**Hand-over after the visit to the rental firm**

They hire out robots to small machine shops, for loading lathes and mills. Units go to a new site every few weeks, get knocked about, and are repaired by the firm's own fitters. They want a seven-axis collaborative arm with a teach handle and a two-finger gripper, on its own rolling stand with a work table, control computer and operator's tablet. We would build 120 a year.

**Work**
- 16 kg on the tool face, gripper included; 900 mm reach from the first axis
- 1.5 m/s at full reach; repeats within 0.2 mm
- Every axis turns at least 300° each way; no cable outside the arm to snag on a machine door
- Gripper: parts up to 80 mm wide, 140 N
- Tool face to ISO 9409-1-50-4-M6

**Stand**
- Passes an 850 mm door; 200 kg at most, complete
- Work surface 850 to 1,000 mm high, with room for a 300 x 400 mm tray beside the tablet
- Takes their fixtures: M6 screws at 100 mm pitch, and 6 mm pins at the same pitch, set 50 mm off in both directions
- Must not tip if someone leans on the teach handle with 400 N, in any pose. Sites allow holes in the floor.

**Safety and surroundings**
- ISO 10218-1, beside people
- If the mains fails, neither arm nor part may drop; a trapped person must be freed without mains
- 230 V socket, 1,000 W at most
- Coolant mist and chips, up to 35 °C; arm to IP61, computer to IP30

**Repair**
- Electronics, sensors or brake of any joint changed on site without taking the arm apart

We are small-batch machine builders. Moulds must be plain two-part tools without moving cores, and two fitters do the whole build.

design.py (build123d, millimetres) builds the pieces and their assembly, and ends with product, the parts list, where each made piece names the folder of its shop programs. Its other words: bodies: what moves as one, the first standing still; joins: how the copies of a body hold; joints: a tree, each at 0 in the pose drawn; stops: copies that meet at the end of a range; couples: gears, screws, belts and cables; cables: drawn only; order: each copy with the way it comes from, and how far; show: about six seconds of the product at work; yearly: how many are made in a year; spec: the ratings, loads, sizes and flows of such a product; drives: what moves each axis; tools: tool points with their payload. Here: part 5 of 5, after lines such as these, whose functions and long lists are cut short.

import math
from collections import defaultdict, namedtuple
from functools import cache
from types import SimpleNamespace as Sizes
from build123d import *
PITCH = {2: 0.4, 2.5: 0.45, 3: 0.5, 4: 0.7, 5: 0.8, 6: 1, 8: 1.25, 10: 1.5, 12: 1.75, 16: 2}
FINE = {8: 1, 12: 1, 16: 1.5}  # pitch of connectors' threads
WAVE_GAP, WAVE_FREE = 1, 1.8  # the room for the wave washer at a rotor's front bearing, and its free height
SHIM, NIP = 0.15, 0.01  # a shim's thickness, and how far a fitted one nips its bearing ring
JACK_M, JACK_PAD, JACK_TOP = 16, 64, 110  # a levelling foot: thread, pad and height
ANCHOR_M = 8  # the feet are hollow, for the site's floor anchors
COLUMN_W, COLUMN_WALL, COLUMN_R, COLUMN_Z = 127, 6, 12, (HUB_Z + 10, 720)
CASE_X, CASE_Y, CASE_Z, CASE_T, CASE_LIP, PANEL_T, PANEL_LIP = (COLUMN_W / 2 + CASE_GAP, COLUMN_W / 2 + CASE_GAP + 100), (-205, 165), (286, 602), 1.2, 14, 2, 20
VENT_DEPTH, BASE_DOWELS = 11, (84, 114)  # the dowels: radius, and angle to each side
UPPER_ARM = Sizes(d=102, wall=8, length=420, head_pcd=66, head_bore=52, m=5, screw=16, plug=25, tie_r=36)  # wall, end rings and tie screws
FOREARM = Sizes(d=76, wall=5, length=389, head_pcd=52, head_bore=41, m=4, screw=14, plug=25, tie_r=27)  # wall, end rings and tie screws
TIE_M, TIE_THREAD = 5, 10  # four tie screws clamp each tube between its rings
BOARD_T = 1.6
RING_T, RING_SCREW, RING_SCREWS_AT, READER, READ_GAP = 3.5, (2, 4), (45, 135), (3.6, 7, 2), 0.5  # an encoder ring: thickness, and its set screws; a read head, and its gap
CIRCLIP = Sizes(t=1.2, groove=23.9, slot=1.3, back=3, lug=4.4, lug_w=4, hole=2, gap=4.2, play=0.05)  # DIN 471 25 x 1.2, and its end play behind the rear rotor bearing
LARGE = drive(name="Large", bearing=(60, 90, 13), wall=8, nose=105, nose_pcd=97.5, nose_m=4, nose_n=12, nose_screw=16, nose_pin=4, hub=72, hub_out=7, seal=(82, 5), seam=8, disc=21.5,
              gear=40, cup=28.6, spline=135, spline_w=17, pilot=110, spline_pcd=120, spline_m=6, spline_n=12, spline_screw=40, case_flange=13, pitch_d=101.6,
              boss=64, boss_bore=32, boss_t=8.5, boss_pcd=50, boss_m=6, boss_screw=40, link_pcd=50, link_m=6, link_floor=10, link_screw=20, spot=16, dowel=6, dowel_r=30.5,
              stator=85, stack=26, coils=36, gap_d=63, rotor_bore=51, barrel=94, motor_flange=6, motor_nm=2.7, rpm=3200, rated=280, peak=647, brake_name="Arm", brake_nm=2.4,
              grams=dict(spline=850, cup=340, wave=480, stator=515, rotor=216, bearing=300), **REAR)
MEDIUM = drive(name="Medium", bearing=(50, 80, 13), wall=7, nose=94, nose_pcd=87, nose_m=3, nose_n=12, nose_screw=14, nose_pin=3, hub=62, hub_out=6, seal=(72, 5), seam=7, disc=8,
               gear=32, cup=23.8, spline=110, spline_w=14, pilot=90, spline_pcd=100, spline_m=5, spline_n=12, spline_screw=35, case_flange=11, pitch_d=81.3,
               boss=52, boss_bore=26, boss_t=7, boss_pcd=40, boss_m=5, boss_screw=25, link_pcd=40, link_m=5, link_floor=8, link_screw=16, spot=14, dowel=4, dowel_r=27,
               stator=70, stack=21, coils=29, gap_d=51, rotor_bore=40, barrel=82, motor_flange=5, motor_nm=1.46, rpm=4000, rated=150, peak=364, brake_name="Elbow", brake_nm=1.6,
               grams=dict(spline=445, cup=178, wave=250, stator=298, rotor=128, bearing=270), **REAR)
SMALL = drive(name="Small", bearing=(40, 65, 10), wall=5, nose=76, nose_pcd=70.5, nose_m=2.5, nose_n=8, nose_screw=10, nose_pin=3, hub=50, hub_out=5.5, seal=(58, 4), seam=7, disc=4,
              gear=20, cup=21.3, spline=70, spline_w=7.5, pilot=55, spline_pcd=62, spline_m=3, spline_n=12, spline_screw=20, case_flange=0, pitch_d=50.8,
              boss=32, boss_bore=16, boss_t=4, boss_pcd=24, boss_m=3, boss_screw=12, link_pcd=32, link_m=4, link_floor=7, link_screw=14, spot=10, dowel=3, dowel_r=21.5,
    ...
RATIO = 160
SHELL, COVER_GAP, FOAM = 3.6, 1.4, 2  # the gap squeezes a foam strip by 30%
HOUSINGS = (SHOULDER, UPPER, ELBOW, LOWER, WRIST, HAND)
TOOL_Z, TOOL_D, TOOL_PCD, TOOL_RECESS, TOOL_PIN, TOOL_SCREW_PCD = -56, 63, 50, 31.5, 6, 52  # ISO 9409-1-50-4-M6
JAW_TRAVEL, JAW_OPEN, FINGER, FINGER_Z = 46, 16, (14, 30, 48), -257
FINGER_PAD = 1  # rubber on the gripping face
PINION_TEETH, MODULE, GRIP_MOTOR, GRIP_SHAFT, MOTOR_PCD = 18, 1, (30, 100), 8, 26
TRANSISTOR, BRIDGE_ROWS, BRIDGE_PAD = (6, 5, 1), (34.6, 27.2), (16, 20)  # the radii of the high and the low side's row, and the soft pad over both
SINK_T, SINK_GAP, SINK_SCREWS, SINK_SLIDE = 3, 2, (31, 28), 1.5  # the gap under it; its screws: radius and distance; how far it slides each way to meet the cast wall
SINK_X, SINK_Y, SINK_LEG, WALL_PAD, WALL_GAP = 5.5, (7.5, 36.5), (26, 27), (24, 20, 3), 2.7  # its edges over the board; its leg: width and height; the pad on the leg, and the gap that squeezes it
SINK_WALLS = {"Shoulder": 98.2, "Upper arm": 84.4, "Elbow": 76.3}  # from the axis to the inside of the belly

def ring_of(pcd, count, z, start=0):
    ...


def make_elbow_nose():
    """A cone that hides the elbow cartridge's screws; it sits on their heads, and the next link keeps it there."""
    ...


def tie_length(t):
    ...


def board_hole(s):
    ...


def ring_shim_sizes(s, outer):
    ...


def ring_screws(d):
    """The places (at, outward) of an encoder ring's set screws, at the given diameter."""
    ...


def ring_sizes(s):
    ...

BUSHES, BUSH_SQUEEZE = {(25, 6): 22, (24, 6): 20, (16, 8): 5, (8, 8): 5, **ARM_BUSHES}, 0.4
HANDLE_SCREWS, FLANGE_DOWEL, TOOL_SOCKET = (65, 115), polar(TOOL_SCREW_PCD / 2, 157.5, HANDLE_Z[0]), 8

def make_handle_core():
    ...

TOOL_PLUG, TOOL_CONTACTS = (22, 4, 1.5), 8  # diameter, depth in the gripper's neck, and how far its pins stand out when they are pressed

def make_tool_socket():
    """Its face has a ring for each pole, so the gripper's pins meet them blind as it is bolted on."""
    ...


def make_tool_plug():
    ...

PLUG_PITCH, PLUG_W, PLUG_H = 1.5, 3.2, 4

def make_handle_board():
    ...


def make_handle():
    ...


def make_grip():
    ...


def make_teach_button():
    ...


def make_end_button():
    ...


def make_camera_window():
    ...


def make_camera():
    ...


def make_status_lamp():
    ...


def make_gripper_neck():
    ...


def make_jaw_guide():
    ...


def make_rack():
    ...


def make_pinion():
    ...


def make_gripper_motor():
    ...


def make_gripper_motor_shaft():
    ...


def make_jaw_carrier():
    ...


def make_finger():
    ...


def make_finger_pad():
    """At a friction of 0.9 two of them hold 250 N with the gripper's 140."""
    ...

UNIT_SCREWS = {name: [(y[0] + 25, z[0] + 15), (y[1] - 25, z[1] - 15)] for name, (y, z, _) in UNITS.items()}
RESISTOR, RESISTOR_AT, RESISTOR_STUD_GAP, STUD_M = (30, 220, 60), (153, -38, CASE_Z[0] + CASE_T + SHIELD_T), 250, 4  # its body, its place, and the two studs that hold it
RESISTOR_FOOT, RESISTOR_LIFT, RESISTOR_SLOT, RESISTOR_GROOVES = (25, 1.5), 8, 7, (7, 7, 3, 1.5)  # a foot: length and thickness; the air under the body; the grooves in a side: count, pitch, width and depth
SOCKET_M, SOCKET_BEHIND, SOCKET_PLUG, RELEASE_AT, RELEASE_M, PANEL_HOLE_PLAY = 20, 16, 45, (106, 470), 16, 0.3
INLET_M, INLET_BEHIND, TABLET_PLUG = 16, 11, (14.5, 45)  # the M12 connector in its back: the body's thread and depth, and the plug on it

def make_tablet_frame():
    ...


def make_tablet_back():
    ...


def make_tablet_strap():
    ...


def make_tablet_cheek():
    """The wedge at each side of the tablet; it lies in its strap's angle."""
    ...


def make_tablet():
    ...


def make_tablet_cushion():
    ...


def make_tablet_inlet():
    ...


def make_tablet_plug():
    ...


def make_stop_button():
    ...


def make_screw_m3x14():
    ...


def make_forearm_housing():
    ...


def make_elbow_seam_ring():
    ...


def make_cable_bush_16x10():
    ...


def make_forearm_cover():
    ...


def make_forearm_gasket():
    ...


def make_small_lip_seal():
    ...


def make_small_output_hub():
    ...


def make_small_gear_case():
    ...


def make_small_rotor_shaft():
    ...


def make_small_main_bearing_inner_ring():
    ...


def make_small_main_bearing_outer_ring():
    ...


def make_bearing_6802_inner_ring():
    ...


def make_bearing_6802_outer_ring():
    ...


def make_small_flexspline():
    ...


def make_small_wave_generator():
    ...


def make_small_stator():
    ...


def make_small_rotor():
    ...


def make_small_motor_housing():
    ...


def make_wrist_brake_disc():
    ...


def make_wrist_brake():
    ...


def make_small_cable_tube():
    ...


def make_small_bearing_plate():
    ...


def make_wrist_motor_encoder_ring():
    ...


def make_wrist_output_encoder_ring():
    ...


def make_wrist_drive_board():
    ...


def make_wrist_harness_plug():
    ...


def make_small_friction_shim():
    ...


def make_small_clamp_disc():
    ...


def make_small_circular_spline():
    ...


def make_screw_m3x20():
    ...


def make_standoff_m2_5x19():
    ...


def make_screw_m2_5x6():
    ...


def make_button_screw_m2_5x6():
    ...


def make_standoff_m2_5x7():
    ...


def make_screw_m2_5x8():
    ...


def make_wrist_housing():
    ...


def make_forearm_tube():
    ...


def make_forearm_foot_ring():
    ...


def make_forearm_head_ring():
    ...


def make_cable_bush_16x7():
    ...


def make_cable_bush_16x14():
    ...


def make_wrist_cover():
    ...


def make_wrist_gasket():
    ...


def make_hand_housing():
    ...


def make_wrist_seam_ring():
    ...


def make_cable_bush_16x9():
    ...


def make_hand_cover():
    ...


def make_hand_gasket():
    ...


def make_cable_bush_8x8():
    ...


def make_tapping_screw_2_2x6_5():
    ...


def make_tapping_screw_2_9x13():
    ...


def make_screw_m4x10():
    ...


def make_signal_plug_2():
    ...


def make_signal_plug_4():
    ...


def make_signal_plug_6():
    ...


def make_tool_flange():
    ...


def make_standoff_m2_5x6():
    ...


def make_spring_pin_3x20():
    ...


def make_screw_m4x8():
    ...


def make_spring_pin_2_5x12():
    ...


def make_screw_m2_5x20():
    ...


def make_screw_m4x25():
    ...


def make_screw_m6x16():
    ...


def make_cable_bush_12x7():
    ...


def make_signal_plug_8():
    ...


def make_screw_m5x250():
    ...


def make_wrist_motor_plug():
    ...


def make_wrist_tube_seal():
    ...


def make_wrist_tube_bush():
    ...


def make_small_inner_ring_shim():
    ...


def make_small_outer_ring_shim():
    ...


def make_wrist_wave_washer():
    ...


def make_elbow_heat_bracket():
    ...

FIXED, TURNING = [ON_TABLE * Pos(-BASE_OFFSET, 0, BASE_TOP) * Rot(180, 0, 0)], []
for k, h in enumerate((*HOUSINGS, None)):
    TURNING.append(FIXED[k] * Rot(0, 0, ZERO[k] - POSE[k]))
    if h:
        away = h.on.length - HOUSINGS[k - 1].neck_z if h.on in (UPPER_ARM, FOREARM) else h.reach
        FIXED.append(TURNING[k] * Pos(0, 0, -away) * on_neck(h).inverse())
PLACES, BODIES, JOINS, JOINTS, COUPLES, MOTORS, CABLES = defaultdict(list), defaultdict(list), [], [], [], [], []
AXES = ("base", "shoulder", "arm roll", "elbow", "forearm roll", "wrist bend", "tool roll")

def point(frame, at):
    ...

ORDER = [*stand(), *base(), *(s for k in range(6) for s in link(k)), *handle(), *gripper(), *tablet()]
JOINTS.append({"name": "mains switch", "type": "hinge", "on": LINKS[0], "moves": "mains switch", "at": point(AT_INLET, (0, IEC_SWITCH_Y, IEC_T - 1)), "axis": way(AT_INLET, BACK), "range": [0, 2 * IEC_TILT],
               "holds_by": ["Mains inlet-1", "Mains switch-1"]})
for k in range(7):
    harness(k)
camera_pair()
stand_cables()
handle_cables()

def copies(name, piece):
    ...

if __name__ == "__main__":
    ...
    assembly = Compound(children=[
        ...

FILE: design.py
        *copies("Elbow heat bracket", make_elbow_heat_bracket()),  # Elbow heat bracket
        *copies("Screw M3x14", make_screw_m3x14()),  # Screw M3x14
        *copies("Forearm housing", make_forearm_housing()),  # Forearm housing
        *copies("Elbow seam ring", make_elbow_seam_ring()),  # Elbow seam ring
        *copies("Elbow nose", make_elbow_nose()),  # Elbow nose
        *copies("Cable bush 16x10", make_cable_bush_16x10()),  # Cable bush 16x10
        *copies("Forearm cover", make_forearm_cover()),  # Forearm cover
        *copies("Forearm gasket", make_forearm_gasket()),  # Forearm gasket
        *copies("Small lip seal", make_small_lip_seal()),  # Small lip seal
        *copies("Small output hub", make_small_output_hub()),  # Small output hub
        *copies("Small gear case", make_small_gear_case()),  # Small gear case
        *copies("Small rotor shaft", make_small_rotor_shaft()),  # Small rotor shaft
        *copies("Small main bearing inner ring", make_small_main_bearing_inner_ring()),  # Small main bearing inner ring
        *copies("Small main bearing outer ring", make_small_main_bearing_outer_ring()),  # Small main bearing outer ring
        *copies("Bearing 6802 inner ring", make_bearing_6802_inner_ring()),  # Bearing 6802 inner ring
        *copies("Bearing 6802 outer ring", make_bearing_6802_outer_ring()),  # Bearing 6802 outer ring
        *copies("Small flexspline", make_small_flexspline()),  # Small flexspline
        *copies("Small wave generator", make_small_wave_generator()),  # Small wave generator
        *copies("Small stator", make_small_stator()),  # Small stator
        *copies("Small rotor", make_small_rotor()),  # Small rotor
        *copies("Small motor housing", make_small_motor_housing()),  # Small motor housing
        *copies("Wrist brake disc", make_wrist_brake_disc()),  # Wrist brake disc
        *copies("Wrist brake", make_wrist_brake()),  # Wrist brake
        *copies("Small cable tube", make_small_cable_tube()),  # Small cable tube
        *copies("Small bearing plate", make_small_bearing_plate()),  # Small bearing plate
        *copies("Wrist motor encoder ring", make_wrist_motor_encoder_ring()),  # Wrist motor encoder ring
        *copies("Wrist output encoder ring", make_wrist_output_encoder_ring()),  # Wrist output encoder ring
        *copies("Wrist drive board", make_wrist_drive_board()),  # Wrist drive board
        *copies("Wrist harness plug", make_wrist_harness_plug()),  # Wrist harness plug
        *copies("Wrist motor plug", make_wrist_motor_plug()),  # Wrist motor plug
        *copies("Wrist tube seal", make_wrist_tube_seal()),  # Wrist tube seal
        *copies("Wrist tube bush", make_wrist_tube_bush()),  # Wrist tube bush
        *copies("Wrist wave washer", make_wrist_wave_washer()),  # Wrist wave washer
        *copies("Small outer ring shim", make_small_outer_ring_shim()),  # Small outer ring shim
        *copies("Small inner ring shim", make_small_inner_ring_shim()),  # Small inner ring shim
        *copies("Small friction shim", make_small_friction_shim()),  # Small friction shim
        *copies("Small clamp disc", make_small_clamp_disc()),  # Small clamp disc
        *copies("Small circular spline", make_small_circular_spline()),  # Small circular spline
        *copies("Screw M3x20", make_screw_m3x20()),  # Screw M3x20
        *copies("Standoff M2.5x19", make_standoff_m2_5x19()),  # Standoff M2.5x19
        *copies("Screw M2.5x6", make_screw_m2_5x6()),  # Screw M2.5x6
        *copies("Button screw M2.5x6", make_button_screw_m2_5x6()),  # Button screw M2.5x6
        *copies("Standoff M2.5x7", make_standoff_m2_5x7()),  # Standoff M2.5x7
        *copies("Screw M2.5x8", make_screw_m2_5x8()),  # Screw M2.5x8
        *copies("Wrist housing", make_wrist_housing()),  # Wrist housing
        *copies("Forearm tube", make_forearm_tube()),  # Forearm tube
        *copies("Forearm foot ring", make_forearm_foot_ring()),  # Forearm foot ring
        *copies("Forearm head ring", make_forearm_head_ring()),  # Forearm head ring
        *copies("Cable bush 16x7", make_cable_bush_16x7()),  # Cable bush 16x7
        *copies("Screw M5x250", make_screw_m5x250()),  # Screw M5x250
        *copies("Cable bush 16x14", make_cable_bush_16x14()),  # Cable bush 16x14
        *copies("Wrist cover", make_wrist_cover()),  # Wrist cover
        *copies("Wrist gasket", make_wrist_gasket()),  # Wrist gasket
        *copies("Hand housing", make_hand_housing()),  # Hand housing
        *copies("Wrist seam ring", make_wrist_seam_ring()),  # Wrist seam ring
        *copies("Cable bush 16x9", make_cable_bush_16x9()),  # Cable bush 16x9
        *copies("Hand cover", make_hand_cover()),  # Hand cover
        *copies("Hand gasket", make_hand_gasket()),  # Hand gasket
        *copies("Handle core", make_handle_core()),  # Handle core
        *copies("Cable bush 12x7", make_cable_bush_12x7()),  # Cable bush 12x7
        *copies("Handle", make_handle()),  # Handle
        *copies("Grip", make_grip()),  # Grip
        *copies("Camera", make_camera()),  # Camera
        *copies("Camera window", make_camera_window()),  # Camera window
        *copies("Tapping screw 2.2x6.5", make_tapping_screw_2_2x6_5()),  # Tapping screw 2.2x6.5
        *copies("Teach button", make_teach_button()),  # Teach button
        *copies("End button", make_end_button()),  # End button
        *copies("Tapping screw 2.9x13", make_tapping_screw_2_9x13()),  # Tapping screw 2.9x13
        *copies("Screw M4x10", make_screw_m4x10()),  # Screw M4x10
        *copies("Cable bush 8x8", make_cable_bush_8x8()),  # Cable bush 8x8
        *copies("Handle board", make_handle_board()),  # Handle board
        *copies("Signal plug 6", make_signal_plug_6()),  # Signal plug 6
        *copies("Signal plug 4", make_signal_plug_4()),  # Signal plug 4
        *copies("Signal plug 2", make_signal_plug_2()),  # Signal plug 2
        *copies("Signal plug 8", make_signal_plug_8()),  # Signal plug 8
        *copies("Tool flange", make_tool_flange()),  # Tool flange
        *copies("Tool socket", make_tool_socket()),  # Tool socket
        *copies("Standoff M2.5x6", make_standoff_m2_5x6()),  # Standoff M2.5x6
        *copies("Jaw guide", make_jaw_guide()),  # Jaw guide
        *copies("Gripper motor", make_gripper_motor()),  # Gripper motor
        *copies("Gripper motor shaft", make_gripper_motor_shaft()),  # Gripper motor shaft
        *copies("Pinion", make_pinion()),  # Pinion
        *copies("Rack", make_rack()),  # Rack
        *copies("Finger", make_finger()),  # Finger
        *copies("Finger pad", make_finger_pad()),  # Finger pad
        *copies("Spring pin 3x20", make_spring_pin_3x20()),  # Spring pin 3x20
        *copies("Jaw carrier", make_jaw_carrier()),  # Jaw carrier
        *copies("Screw M4x8", make_screw_m4x8()),  # Screw M4x8
        *copies("Spring pin 2.5x12", make_spring_pin_2_5x12()),  # Spring pin 2.5x12
        *copies("Gripper neck", make_gripper_neck()),  # Gripper neck
        *copies("Tool plug", make_tool_plug()),  # Tool plug
        *copies("Status lamp", make_status_lamp()),  # Status lamp
        *copies("Screw M2.5x20", make_screw_m2_5x20()),  # Screw M2.5x20
        *copies("Screw M4x25", make_screw_m4x25()),  # Screw M4x25
        *copies("Screw M6x16", make_screw_m6x16()),  # Screw M6x16
        *copies("Tablet back", make_tablet_back()),  # Tablet back
        *copies("Tablet strap", make_tablet_strap()),  # Tablet strap
        *copies("Tablet cheek", make_tablet_cheek()),  # Tablet cheek
        *copies("Tablet cushion", make_tablet_cushion()),  # Tablet cushion
        *copies("Tablet inlet", make_tablet_inlet()),  # Tablet inlet
        *copies("Tablet plug", make_tablet_plug()),  # Tablet plug
        *copies("Tablet frame", make_tablet_frame()),  # Tablet frame
        *copies("Stop button", make_stop_button()),  # Stop button
        *copies("Tablet", make_tablet()),  # Tablet
    ])


WHITE, GREY, BRIGHT = "#eef0f1 paint", "#5b5751 paint", "aluminium"
ALLOY, CAST, NYLON, MOULDED, STEEL, TOUGH = "aluminium 6061-T6", "aluminium A356", "PA12", "PC-ABS", "mild steel S235", "alloy steel 42CrMo4"
MADE = {
    "Foot": ("cast iron", WHITE), "Runner weight": (STEEL, "dark grey paint"), "Column": (STEEL, "#d5d9dd paint"), "Column flange": (STEEL, "#d5d9dd paint"), "Table support": (CAST, "#d5d9dd paint"),
    "Table": (ALLOY, "#2b2a29 anodised"), "Resistor shield": ("stainless steel 304", "stainless steel"), "Keyhole cap": (NYLON, "black plastic"), "Computer tray": ("steel DC01", "#e2ded2 paint"), "Computer case": ("steel DC01", "#dcdee2 paint"), "Computer lid": ("steel DC01", "#dcdee2 paint"),
    "Grille": ("steel DC01", "#3f8a1e paint"), "Front panel": ("steel DC01", "#dcdee2 paint"), "Rear panel": ("steel DC01", "#dcdee2 paint"),
    "Tablet frame": (MOULDED, "#85837a plastic"), "Tablet back": (MOULDED, "#85837a plastic"), "Tablet strap": ("steel DC01", "#85837a paint"), "Tablet cheek": (NYLON, "#85837a paint"),
    "Base": ("cast iron", WHITE), "Base head": ("cast iron", WHITE), "Elbow nose": (NYLON, WHITE), "Handle core": (ALLOY, "chrome"), "Tool flange": (ALLOY, "#2b2a29 anodised"), "Handle": (NYLON, WHITE), "Grip": (NYLON, GREY),
    "Camera window": ("acrylic", "black plastic"), "Gripper neck": (ALLOY, WHITE), "Jaw guide": (ALLOY, BRIGHT), "Jaw carrier": ("aluminium 7075-T6", BRIGHT), "Finger": (ALLOY, "#6b6862 anodised"), "Rack": (TOUGH, "blackened steel"),
    "Pinion": (TOUGH, "blackened steel"), **{f"{name} board": ("FR4", "green") for name in ("Arm drive", "Wrist drive", "Handle")},
    **{f"{h.name} {piece}": kind for h in HOUSINGS for piece, kind in (("housing", (CAST, WHITE)), ("cover", (MOULDED, "#eef0f1 plastic")))},
    **{f"{name} heat bracket": ("aluminium 1050-H14", BRIGHT) for name in SINK_WALLS},
    **{f"{name} seam ring": (ALLOY, "chrome") for name in ("Base", "Shoulder", "Elbow", "Wrist")},
    **{f"{name} {piece}": (ALLOY, finish) for name in ("Upper arm", "Forearm") for piece, finish in (("tube", WHITE), ("foot ring", "chrome"), ("head ring", "chrome"))},
    **{f"{s.name} {piece}": kind for s in (LARGE, MEDIUM, SMALL) for piece, kind in (
        ("gear case", ("steel C45", "blackened steel")), ("bearing plate", ("steel C45", "blackened steel")), ("motor housing", (ALLOY, BRIGHT)), ("output hub", (TOUGH, "blackened steel")), ("clamp disc", (TOUGH, "blackened steel")),
        ("rotor shaft", (TOUGH, "blackened steel")), ("cable tube", ("stainless steel 304", "stainless steel")))},
}


def bought(name, material, finish, grams, *threads):
    return {"bought": name, "material": material, "finish": finish, "grams": grams, **({"threads": list(threads)} if threads else {})}

def thread(male, d, start, end, pitch=None):
    return {"male": male, "d": d, "pitch": pitch or PITCH[d], "from": list(start), "to": list(end)}


def fastener(name):
    kind, size = name.rsplit(" ", 1)
    if kind == "Standoff":
        m, length = map(float, size[1:].split("x"))
        stud = 8 if length == LARGE.standoff else 6
        return bought(f"hexagon standoff {size}, male and female", "stainless steel 304", "nickel", round(m * m * length / 45, 1), thread(True, m, (0, 0, 0), (0, 0, -stud)), thread(False, m, (0, 0, length), (0, 0, max(1, length - 8.5))))
    if kind == "Spring pin":
        d, length = map(float, size.split("x"))
        return bought(f"slotted spring pin ISO 8752 {d:g} x {length:g}, heavy duty", "spring steel", "blackened steel", round(d * d * length / 270, 2))
    standard = {"Screw": "ISO4762", "Sunk screw": "ISO10642", "Button screw": "ISO7380", "Set screw": "ISO4026", "Tapping screw": "TAPPING", "Dowel": "ISO2338"}.get(kind)
    return standard and {"bought": f"{standard} {size}"}


CASTOR, GRIP_DRIVE = "swivel castor, stem M12, nylon wheel 50 x 22, 70 kg", "DC planetary gear motor 30 mm with encoder and spring-applied brake, 24 V 1.6 A, 50 rpm, 4 N m, shaft 8 with cross hole"
POWER_ENTRY = "IEC appliance inlet with switch and fuse, C14, 10 A at 250 V and 15 A at 120 V, snap-in, 2 mm"
BOUGHT = {
    "Castor fork": bought(CASTOR, "steel", "zinc steel", 190, thread(True, 12, (0, 0, 0), (0, 0, 18))), "Castor wheel": bought(CASTOR, "PA6", "black plastic", 45),
    "Levelling foot": bought(f"hollow levelling foot M{JACK_M} x 100, base {JACK_PAD}, bored for a floor anchor M{ANCHOR_M}, 800 kg", "steel", "zinc steel", 330, thread(True, JACK_M, (0, 0, 13), (0, 0, JACK_TOP))),
    "Lock nut": {"bought": f"ISO4035 M{JACK_M}"}, "Earth stud": {"bought": "STUD M4x12"}, "Lock washer M6": bought("spring lock washer M6, DIN 127 B, 6.1 x 11.8 x 1.6", "spring steel", "zinc steel", 0.8),
    "Lock washer": bought("spring lock washer M4, DIN 127 B, 4.1 x 7.6 x 0.9", "spring steel", "zinc steel", 0.2), "Earth nut": {"bought": "ISO4032 M4"},
    "Base socket": bought("circular panel connector M16, 12 poles, for the teach and service lead", "brass", "nickel", 45, thread(True, 16, (0, 0, 0), (0, 0, -9), FINE[16])),
    "Tool socket": bought(f"ring contact socket {TOOL_PLUG[0]} with stud M8, {TOOL_CONTACTS} poles, 30 V 2 A", "brass", "nickel", 7, thread(True, TOOL_SOCKET, (0, 0, 0), (0, 0, -7), FINE[TOOL_SOCKET])),
    "Tool plug": bought(f"press-in plug {TOOL_PLUG[0]} with spring pins, {TOOL_CONTACTS} poles, 30 V 2 A, pins pressed by 1", "PA6", "black plastic", 3),
    "Arm coupling": bought("circular cable coupling 20, plug and socket, 3 poles of 25 A, 12 of 3 A and a shielded pair", "brass", "nickel", 60),
    **{name: bought(f"circular bulkhead socket M{SOCKET_M}, {what}", "brass", "nickel", grams, thread(True, SOCKET_M, (0, 0, 0), (0, 0, -12), 1)) for name, what, grams in (
        ("Arm socket", "with its plug, 3 poles of 25 A, 12 of 3 A and a shielded pair", 75), ("Tablet socket", "with its plug, 12 poles, 3 A", 70), ("Network socket", "8 poles, for Ethernet", 30),
        ("Signal socket", "19 poles, 2 A, for an outside stop, a guard, and six inputs and outputs", 32))},
    "Socket nut": bought(f"panel nut M{SOCKET_M} x 1", "brass", "nickel", 5, thread(False, SOCKET_M, (0, 0, 0), (0, 0, 3), 1)),
    "Release button": bought("shrouded push button 16 mm, latching, 2 NO and 1 NC, 48 V 2 A", "PA6", "#e8c21a plastic", 9, thread(True, RELEASE_M, (0, 0, 0), (0, 0, -10), 1)),
    "Finger pad": bought(f"self-adhesive silicone rubber pad {FINGER[1] - 2} x {FINGER[2] - 2} x {FINGER_PAD}, 50 Shore A", "silicone", "#55524e rubber", 1.5),
    "Status lamp": bought("panel LED 3 mm with resistor, blue, 24 V 5 mA", "PC", "#2f5be0 plastic", 0.2),
    "Link plug": bought("keyed wire-to-board plug in its socket, 8 poles in two rows, pitch 1.5, 3 A", "PA6", "white plastic", 0.5),
    "Tablet inlet": bought(f"circular connector M12 A, 12 pins, panel, body M{INLET_M} x 1, 30 V, 1.5 A", "brass", "nickel", 18, thread(True, INLET_M, (0, 0, 0), (0, 0, -INLET_BEHIND), 1), thread(True, 12, (0, 0, 2.5), (0, 0, 11), FINE[12])),
    "Tablet plug": bought("circular cable plug M12 A, 12 poles, moulded on its lead, 30 V, 1.5 A", "PA6", "black plastic", 16, thread(False, 12, (0, 0, 3), (0, 0, 11.5), FINE[12])),
    "Arm circlip": {**bought(f"shaft circlip DIN 471 {LARGE.ball[0]} x {CIRCLIP.t}, groove {CIRCLIP.groove} x {CIRCLIP.slot}", "spring steel", "blackened steel", 1.8), "flexible": True},
    "Bridge transistor": bought("power MOSFET BSC026N08NS5, 80 V, 2.6 milliohm", "epoxy", "black plastic", 0.1),
    "Bridge pad": bought("self-adhesive thermal gap pad {} x {} x 2.5, insulating, 5 W/m K".format(*BRIDGE_PAD), "silicone", "#8fa3b8 rubber", 2.4),
    "Wall pad": bought("self-adhesive thermal gap pad {} x {} x {}, 5 W/m K".format(*WALL_PAD), "silicone", "#8fa3b8 rubber", 4.3),
    "Board spacer": bought(f"knurled press-in spacer for circuit boards, M3 x {SINK_GAP}", "brass", "tin", 0.4, thread(False, 3, (0, 0, SINK_GAP), (0, 0, 0.1 - BOARD_T))),
    "Motor encoder reader": bought("magnetic absolute encoder read head on a riser, 20 bit, SPI, 3.3 V", "epoxy", "black plastic", 0.5),
    "Tablet cushion": bought("self-adhesive foam pad 12 x 2", "foam", "black rubber", 0.1),
    "Vent plug": bought("screw-in membrane vent M16", "PA6", "dark grey plastic", 2, thread(True, 16, (0, 0, -1.2), (0, 0, -VENT_DEPTH), FINE[16])),
    "Encoder reader": bought("magnetic absolute encoder read head, 20 bit, SPI, 3.3 V", "epoxy", "black plastic", 0.3), "Lead plug": bought("keyed wire-to-board plug in its side-entry socket, 2 poles, 3 A", "PA6", "white plastic", 1),
    "Teach button": bought("sealed push button with oval cap, 24 V 50 mA", "PC", "#4a4742 plastic", 3), "End button": bought("sealed push button with short oval cap, 24 V 50 mA", "PC", "#4a4742 plastic", 2),
    "Camera": bought("camera module with two lights, single-pair Ethernet 100BASE-T1, 5 V 2 W", "FR4", "black plastic", 15),
    "Gripper motor": bought(GRIP_DRIVE, "steel", "steel", 385, *(thread(False, 2.5, at, (*at[:2], 5.5)) for at in ring_of(MOTOR_PCD, 2, 0))), "Gripper motor shaft": bought(GRIP_DRIVE, "steel", "steel", 6),
    "Tablet": bought("touch tablet 11.6 in, 24 V 15 W", "glass", "#2c2f36 plastic", 750), "Power button": bought("lit membrane key with adhesive back, 24 V", "PC", "#45a526 plastic", 4),
    "Stop button": bought("short-bodied emergency stop button 16 mm, 30 mm head, twist release, 2 NC", "PA6", "#d8161c plastic", 22, thread(True, 16, (0, 0, 0), (0, 0, -12), 1)),
    "Stop button nut": bought("panel nut M16 x 1", "brass", "nickel", 3, thread(False, 16, (0, 0, 0), (0, 0, 3), 1)),
    "Braking resistor": bought("aluminium-housed wirewound braking resistor 1.5 ohm 400 W, upright, {} x {} x {}, 2 kW for 5 s, with silicone leads and thermal cut-out 200 C, 1 NC".format(
        RESISTOR[1] + 2 * RESISTOR_FOOT[0], RESISTOR[0], RESISTOR[2]), "aluminium", BRIGHT, 750),
    "Resistor stud": {"bought": f"STUD M{STUD_M}x12"}, "Resistor nut": {"bought": f"ISO4032 M{STUD_M}"},
    "Grille mesh": bought("woven wire mesh, openings 2, wire 0.5, cut to the grille's outline", "stainless steel 304", "stainless steel", 26),
    "Fan": bought("axial fan 60 x 60 x 25, 24 V 2 W, 38 m3/h", "PBT-GF30", "black plastic", 64),
    "Mains inlet": bought(POWER_ENTRY, "pa6", "black plastic", 27), "Mains switch": bought(POWER_ENTRY, "pc", "red plastic", 1.5),
    "Keyhole post": bought("keyhole standoff M6, 20 long, for sheet of 1.2", "steel", "zinc steel", 25, thread(True, 6, (0, 0, 0), (0, 0, -COLUMN_WALL))),
    **{name: bought(what, "steel", "zinc steel", grams, *(thread(False, 4, (CASE_X[0] + CASE_T, y, z), (CASE_X[0] + 8, y, z)) for y, z in UNIT_SCREWS[name])) for name, what, grams in (
        ("Drive supply", "enclosed power supply 100-240 V to 48 V 21 A 1000 W, with DC-OK contact", 1950), ("Logic supply", "enclosed power supply 100-240 V to 24 V 8.3 A 200 W", 480),
        ("Brake converter", "potted DC converter 24 V to 48 V 1.5 A, with fused output", 110), ("Backup battery", "DC backup unit 24 V 8 A, LiFePO4 38 Wh, with charger, protection board, thermistor, fuse and mains-OK contact", 520),
        ("Processor", "fanless industrial computer, 24 V 40 W, Ethernet, 100BASE-T1, CAN FD and digital inputs and outputs", 700),
        ("Safety relay", "two-channel safety relay with three pairs of inputs, instant and delayed contacts, contactor 48 V 30 A, coil 24 V", 380),
        ("Shunt regulator", "shunt regulator (brake chopper) for a 48 V bus, on at 53 V and off at 51 V, 40 A, fed by the bus, for an outside resistor, with cut-out input and fault contact", 160))},
}
BOUGHT |= {f"{h.name} gasket": bought(f"self-adhesive foam strip {FOAM} x 3.5, cut to length", "foam", "#dfe1e3 rubber", round(h.rows[-1][3] / 100, 1)) for h in HOUSINGS}
BOUGHT |= {f"Cable bush {d}x{length}": bought(f"split rubber grommet for a hole of {d}, {length} long, bore {bore}", "rubber EPDM", "black rubber", round((d * d - bore * bore) * length / 1000, 1))
           for (d, length), bore in BUSHES.items()}
BOUGHT |= {f"Screw M{TIE_M}x{length}": bought(f"extra-long hexagon socket head screw M{TIE_M} x {length}, class 12.9, thread 22 long", "alloy steel", "blackened steel", round(length / 6.4),
                                              thread(True, TIE_M, (0, 0, 22 - length), (0, 0, -length))) for length in map(tie_length, (UPPER_ARM, FOREARM))}
BOUGHT |= {f"Signal plug {poles}": bought(f"keyed wire-to-board plug in its socket, {poles} poles, pitch {PLUG_PITCH}, 3 A" + ", contacts released with a pin" * (poles == 2), "PA6", "white plastic", poles / 10) for poles in (2, 4, 6, 8)}
for s in (LARGE, MEDIUM, SMALL):
    gear = f"strain wave reducer, high-torque cup component set {s.gear} with hollow wave generator and seal collar, {RATIO} to 1"
    motor = f"frameless torque motor {s.stator} x {s.stack}, bore {s.rotor_bore}, {s.motor_nm} N m, 48 V, {s.rpm} rpm winding"
    main, brake = "crossed roller bearing {} x {} x {}".format(*s.bearing), f"thin spring-applied brake {s.brake_nm} N m, 48 V 6 W, slip hub {s.ball[0]} with two flats"
    BOUGHT |= {
        f"{s.name} circular spline": bought(gear, "cast iron", "grey steel", s.grams["spline"]), f"{s.name} flexspline": bought(gear, "alloy steel", "bright steel", s.grams["cup"]),
        f"{s.name} wave generator": bought(gear, "bearing steel", "bright steel", s.grams["wave"]),
        f"{s.name} stator": bought(motor, "laminated steel and copper", "copper", s.grams["stator"]), f"{s.name} rotor": bought(motor, "steel ring with neodymium magnets", "nickel", s.grams["rotor"]),
        **{f"{s.name} main bearing {ring} ring": bought(main, "bearing steel", "bright steel", share * s.grams["bearing"]) for ring, share in (("inner", 0.4), ("outer", 0.6))},
        **{f"Bearing {s.ball_name} {ring} ring": {"bought": f"BEARING {s.ball_name}"} for ring in ("inner", "outer")},  # sealed on both sides (2RS)
        f"{s.name} friction shim": bought(f"diamond-coated friction shim {s.boss_bore} x {s.bearing[0] - 1} x {SHIM} for the output of size {s.gear}", "spring steel", "nickel", round(s.bearing[0] ** 2 / 2000, 1)),
        **{f"{s.name} {ring} ring shim": bought("shim ring {:g} x {:g}, from a set of 0.1 to 0.3 in steps of 0.01".format(*ring_shim_sizes(s, ring == "outer")), "spring steel", "bright steel", round(s.hub / 50, 1))
           for ring in ("inner", "outer")},
        f"{s.rear} tube seal": bought(f"shaft seal {s.tube[0]} x {s.tube_seal[0]} x {s.tube_seal[1]}", "rubber NBR", "black rubber", s.tube[0] / 10),
        f"{s.rear} tube bush": bought(f"flanged plain bush {s.tube[0]} x {board_hole(s)} x {BOARD_T + 1}, self-lubricating polyamide", "PA6", "#d9cf9a plastic", s.tube[0] / 80),
        f"{s.name} lip seal": bought(f"shaft seal {s.hub} x {s.seal[0]} x {s.seal[1]}", "rubber NBR", "black rubber", s.hub / 10),
        f"{s.brake_name} brake": bought(brake, "steel", "blackened steel", 95 if s is SMALL else 350), f"{s.brake_name} brake disc": bought(brake, "steel with friction lining", "brown plastic", 10 if s is SMALL else 30),
        **{f"{s.rear} {shaft} encoder ring": bought(f"magnetic encoder ring {d}, bore {bore:.1f}, with two set screw threads", "stainless steel with magnetic track", "black plastic", round((d * d - bore * bore) / 48, 1),
                                                    *(thread(False, RING_SCREW[0], inner, outer) for (inner, _), (outer, _) in zip(ring_screws(bore), ring_screws(d)))) for shaft, (bore, d) in ring_sizes(s).items()},
        f"{s.rear} wave washer": {**bought("wave spring washer for bearing {}, {} x {} x {}, free height {}, {} N".format(s.ball_name, s.washer[1], s.washer[0], s.washer[2], WAVE_FREE, s.preload), "spring steel", "bright steel",
                                           round(s.preload / 90, 1)), "flexible": True},
        f"{s.rear} harness plug": bought(f"keyed power plug in its socket, 2 poles, {s.plug_a} A, {2 * s.plug_a} A peak", "PA6", "#e8c21a plastic", s.plug_a / 10),
        f"{s.rear} motor plug": bought(f"keyed flat motor plug in its side-entry socket, 3 poles, {s.motor_plug_a} A, {2 * s.motor_plug_a} A peak", "PA6", "#e8c21a plastic", s.motor_plug_a / 7.5),
    }

OVER_PICK, AT_PICK, OVER_PLACE, AT_PLACE = (16, -7, -12, -8, -8, 13, 12), (14, -26, -12, -11, -28, 13, 18), (37, 10, 20, -33, 10, 24, -22), (44, -52, 20, -40, -36, -15, -1)
PICK_AND_PLACE = [(OVER_PICK, 185, 1), (AT_PICK, 185, 0.6), (AT_PICK, -60, 0.8), (OVER_PICK, -60, 0.5), (OVER_PLACE, -60, 0.8), (AT_PLACE, -60, 0.9), (AT_PLACE, 120, 0.6), ((0,) * 7, 0, 1.1)]

product = {
    "name": "Seven-axis collaborative robot on its stand",
    "yearly": 120,
    # The A356 castings are heat treated to T6 before they are machined; their programs go straight from the mould to the mill
    # Screws in the arm are of class 12.9 and are set with medium threadlocker; they are listed by size alone
    "pieces": {name: {"folder": name.lower().replace(" ", "_"), "material": MADE[name][0], "finish": MADE[name][1]} if name in MADE else BOUGHT.get(name) or fastener(name) for name in PLACES},
    "bodies": dict(BODIES),
    "joins": JOINS,
    # No axis has a hard stop: the controller counts the turns, and keeps the arm off the table, the stand and itself
    "joints": JOINTS,
    "couples": COUPLES,
    "stops": [{"joint": jaw, "at": at, "between": pair} for k, jaw in enumerate(("right jaw", "left jaw"), 1) for at, pair in ((-JAW_OPEN, [f"Finger pad-{k}", f"Finger pad-{3 - k}"]), (JAW_TRAVEL - JAW_OPEN, [f"Jaw carrier-{k}", f"Spring pin 3x20-{k}"]))],
    # rated: the motor's steady torque through a gear of about 65% efficiency, or the gear's own rating if that is less; peak: what the drive board keeps to, within the gear's limit
    # Each brake holds more than the rated torque and slips under the peak: 384, 256 and 80 N m at the joint
    "drives": MOTORS,
    # The stand is anchored for work, by the site's four M8 anchors through its hollow feet. Each bears 4 kN; the full load at full reach to the side, in a stop on the brakes or with 400 N on the handle, asks 0.7 kN
    # Unanchored it is only rolled, with the arm folded and empty. The anchors belong to the floor and are left off
    "tools": [{"on": "Tool flange-1", "at": point(TURNING[6], (0, 0, TOOL_Z)), "payload_kg": 16}],
    # Supply rails
    #   mains 100-240 V, 10 A: inlet -> its fuse -> its two-pole switch (short links) -> drive supply and logic supply (brown cables, each with line, neutral and earth)
    #     the controller plans its moves so that the whole robot takes 1000 W at most, and the three wrist drives 15 A
    #   earth (yellow-green leads, each on bare metal under a lock washer): inlet -> stud in the rear panel -> stud in the case; the panel's outer stud -> the lid's stud, and -> the screw in the column, which is bolted to foot and table
    #     the arm's own earth: stud in the rear panel -> third heavy pole of arm socket and arm coupling -> the screw in the base
    #   48 V, 21 A: drive supply -> safety relay's contactor (red cable) -> arm socket -> arm coupling -> the seven drive boards' bridges, one after the other; each wrist board has a 15 A fuse at its inlet
    #     braking energy: the contactor's arm side -> shunt regulator -> braking resistor (red and black pairs, 2.5 mm2); it holds the bus to 53 V, with the contactor shut or open, and takes 35 A
    #     the resistor's cut-out and the regulator's fault contact (white leads, two cores each) lie in series in the relay's own supply, so that heat or a failed regulator opens the contactor and shuts the brakes
    #   24 V, 8.3 A: logic supply -> fan, and -> backup battery -> processor, brake converter and safety relay (blue cables); from the relay, unswitched and fused at 3 A, to the tablet and to the harness, for the boards' logic
    #   GATE, 48 V 0.2 A: brake converter (red lead) -> both channels of the safety relay, in series -> harness -> each board's 12 V converter, the gate drivers' only supply; and -> the gripper's supply switch
    #   BRK, 48 V 0.9 A: brake converter -> both channels of the safety relay, in series -> harness -> the seven brakes; no motor can feed this rail
    #   3.3 V, 0.2 A: a step-down converter on each board -> controller with its crystal, monitor, bus transceiver and read heads
    # Stop: the stop button (yellow lead, tablet inlet, then two channels of the tablet's grey cable), or an outside stop or guard at the signal socket, drops the safety relay
    #   its instant contacts have the drives slow the arm on its path; 0.5 s later its delayed ones cut 48 V, GATE and BRK, so that no bridge can switch and every brake shuts, whatever the boards do
    #   force and speed are watched in two channels: each board's controller and its monitor have a read head, a shunt and a watchdog of their own, and compare their results
    #     OK_A and OK_B, 24 V 7 mA: handle board -> harness -> the relay's third pair of inputs; any controller pulls the first down and any monitor the second, as do a reset and a broken wire
    #     a monitor also turns off its own board's gate drivers and brake at once
    #   loss of mains: the drive supply's DC-OK and the backup's mains-OK contact (white leads) lie in series in the relay's own supply, so all its contacts drop at once and the brakes shut; the battery keeps only the logic up
    #   release button (orange lead): it latches, feeds GATE and BRK from the battery, and holds the contactor open; the rescuer then goes to the handle
    #     each board shorts its motor's windings, which lets the worst load sink at about 5 degrees a second; a brake opens only while two handle buttons are held, and shuts again if its joint sinks; the end buttons open the gripper
    # Arm harness (black), all ETFE wire: 48 V and its return in the harness plugs, 2.5 mm2 to the elbow and 1.5 mm2 beyond, either of which bears the supply's 21 A
    #   in the link plugs: 24 V and its return (0.35 mm2), and GATE, BRK, a CAN FD pair, OK_A and OK_B (0.14 mm2); only these go on to the handle
    #   motors 1-4: bridge on the arm drive board, 19 A steady and 40 A peak, by three wires of 2.5 mm2; motors 5-7: bridge on the wrist drive board, 6 A and 14 A, by three of 0.75 mm2
    #     the bridges of joints 2-4 lose 5 W at 19 A, which pads and heat bracket lead into the housing at 7 K/W; joint 1 bears no weight
    #   brakes 1-7, 48 V 0.13 A, held open at half the voltage: from BRK to two low-side switches in series on the joint's board, one for each channel, by the blue and black pair
    #   motor and output encoders 1-7: three read heads under the joint's board, two on its controller's SPI and one on its monitor's
    #   teach buttons: inputs of the handle board (orange pairs); camera: 5 V and its Ethernet pair from the handle board (grey lead)
    #     its 100 ohm shielded pair (green) runs unbroken from the handle board to the arm coupling, and by the arm socket to the processor: four connections in line
    #   gripper motor, 24 V, held to 1.6 A: supply switch and bridge on the handle board -> tool socket -> tool plug (red and black pair), with its encoder (grey lead); the status lamp (white pair) hangs on that switched 24 V
    #   gripper brake, 24 V 0.15 A: from the same supply switch to a low-side switch (blue lead); it keeps the grip with the motor off, through a move, a stop or a mains failure
    #   base socket: grey lead -> arm coupling -> processor; network socket: blue cable -> processor; power button: orange pair -> processor
    #   processor -> safety relay: grey lead, with the bus pair, the tablet's data and the signal socket's inputs and outputs
    #   tablet: its grey cable has a plug at each end, and the slim one passes the holes in column, support and table before their split bushes go in
    "cables": CABLES,
    "order": ORDER,
    "show": [
        {"move": {**dict(zip(AXES, angles)), "grip": grip}, "seconds": seconds} for angles, grip, seconds in PICK_AND_PLACE
    ],
    "spec": {"grams": 173000, "volts": 230, "watts": 1000, "hot": {"Braking resistor-1": 180}, "mates": [["Tool flange-1", "PCD 50"]],
             "work": [{"drive": "grip", "by": "motor", "out": "right jaw", "travel": JAW_TRAVEL, "newtons": 140, "rated": 4000}]},
}
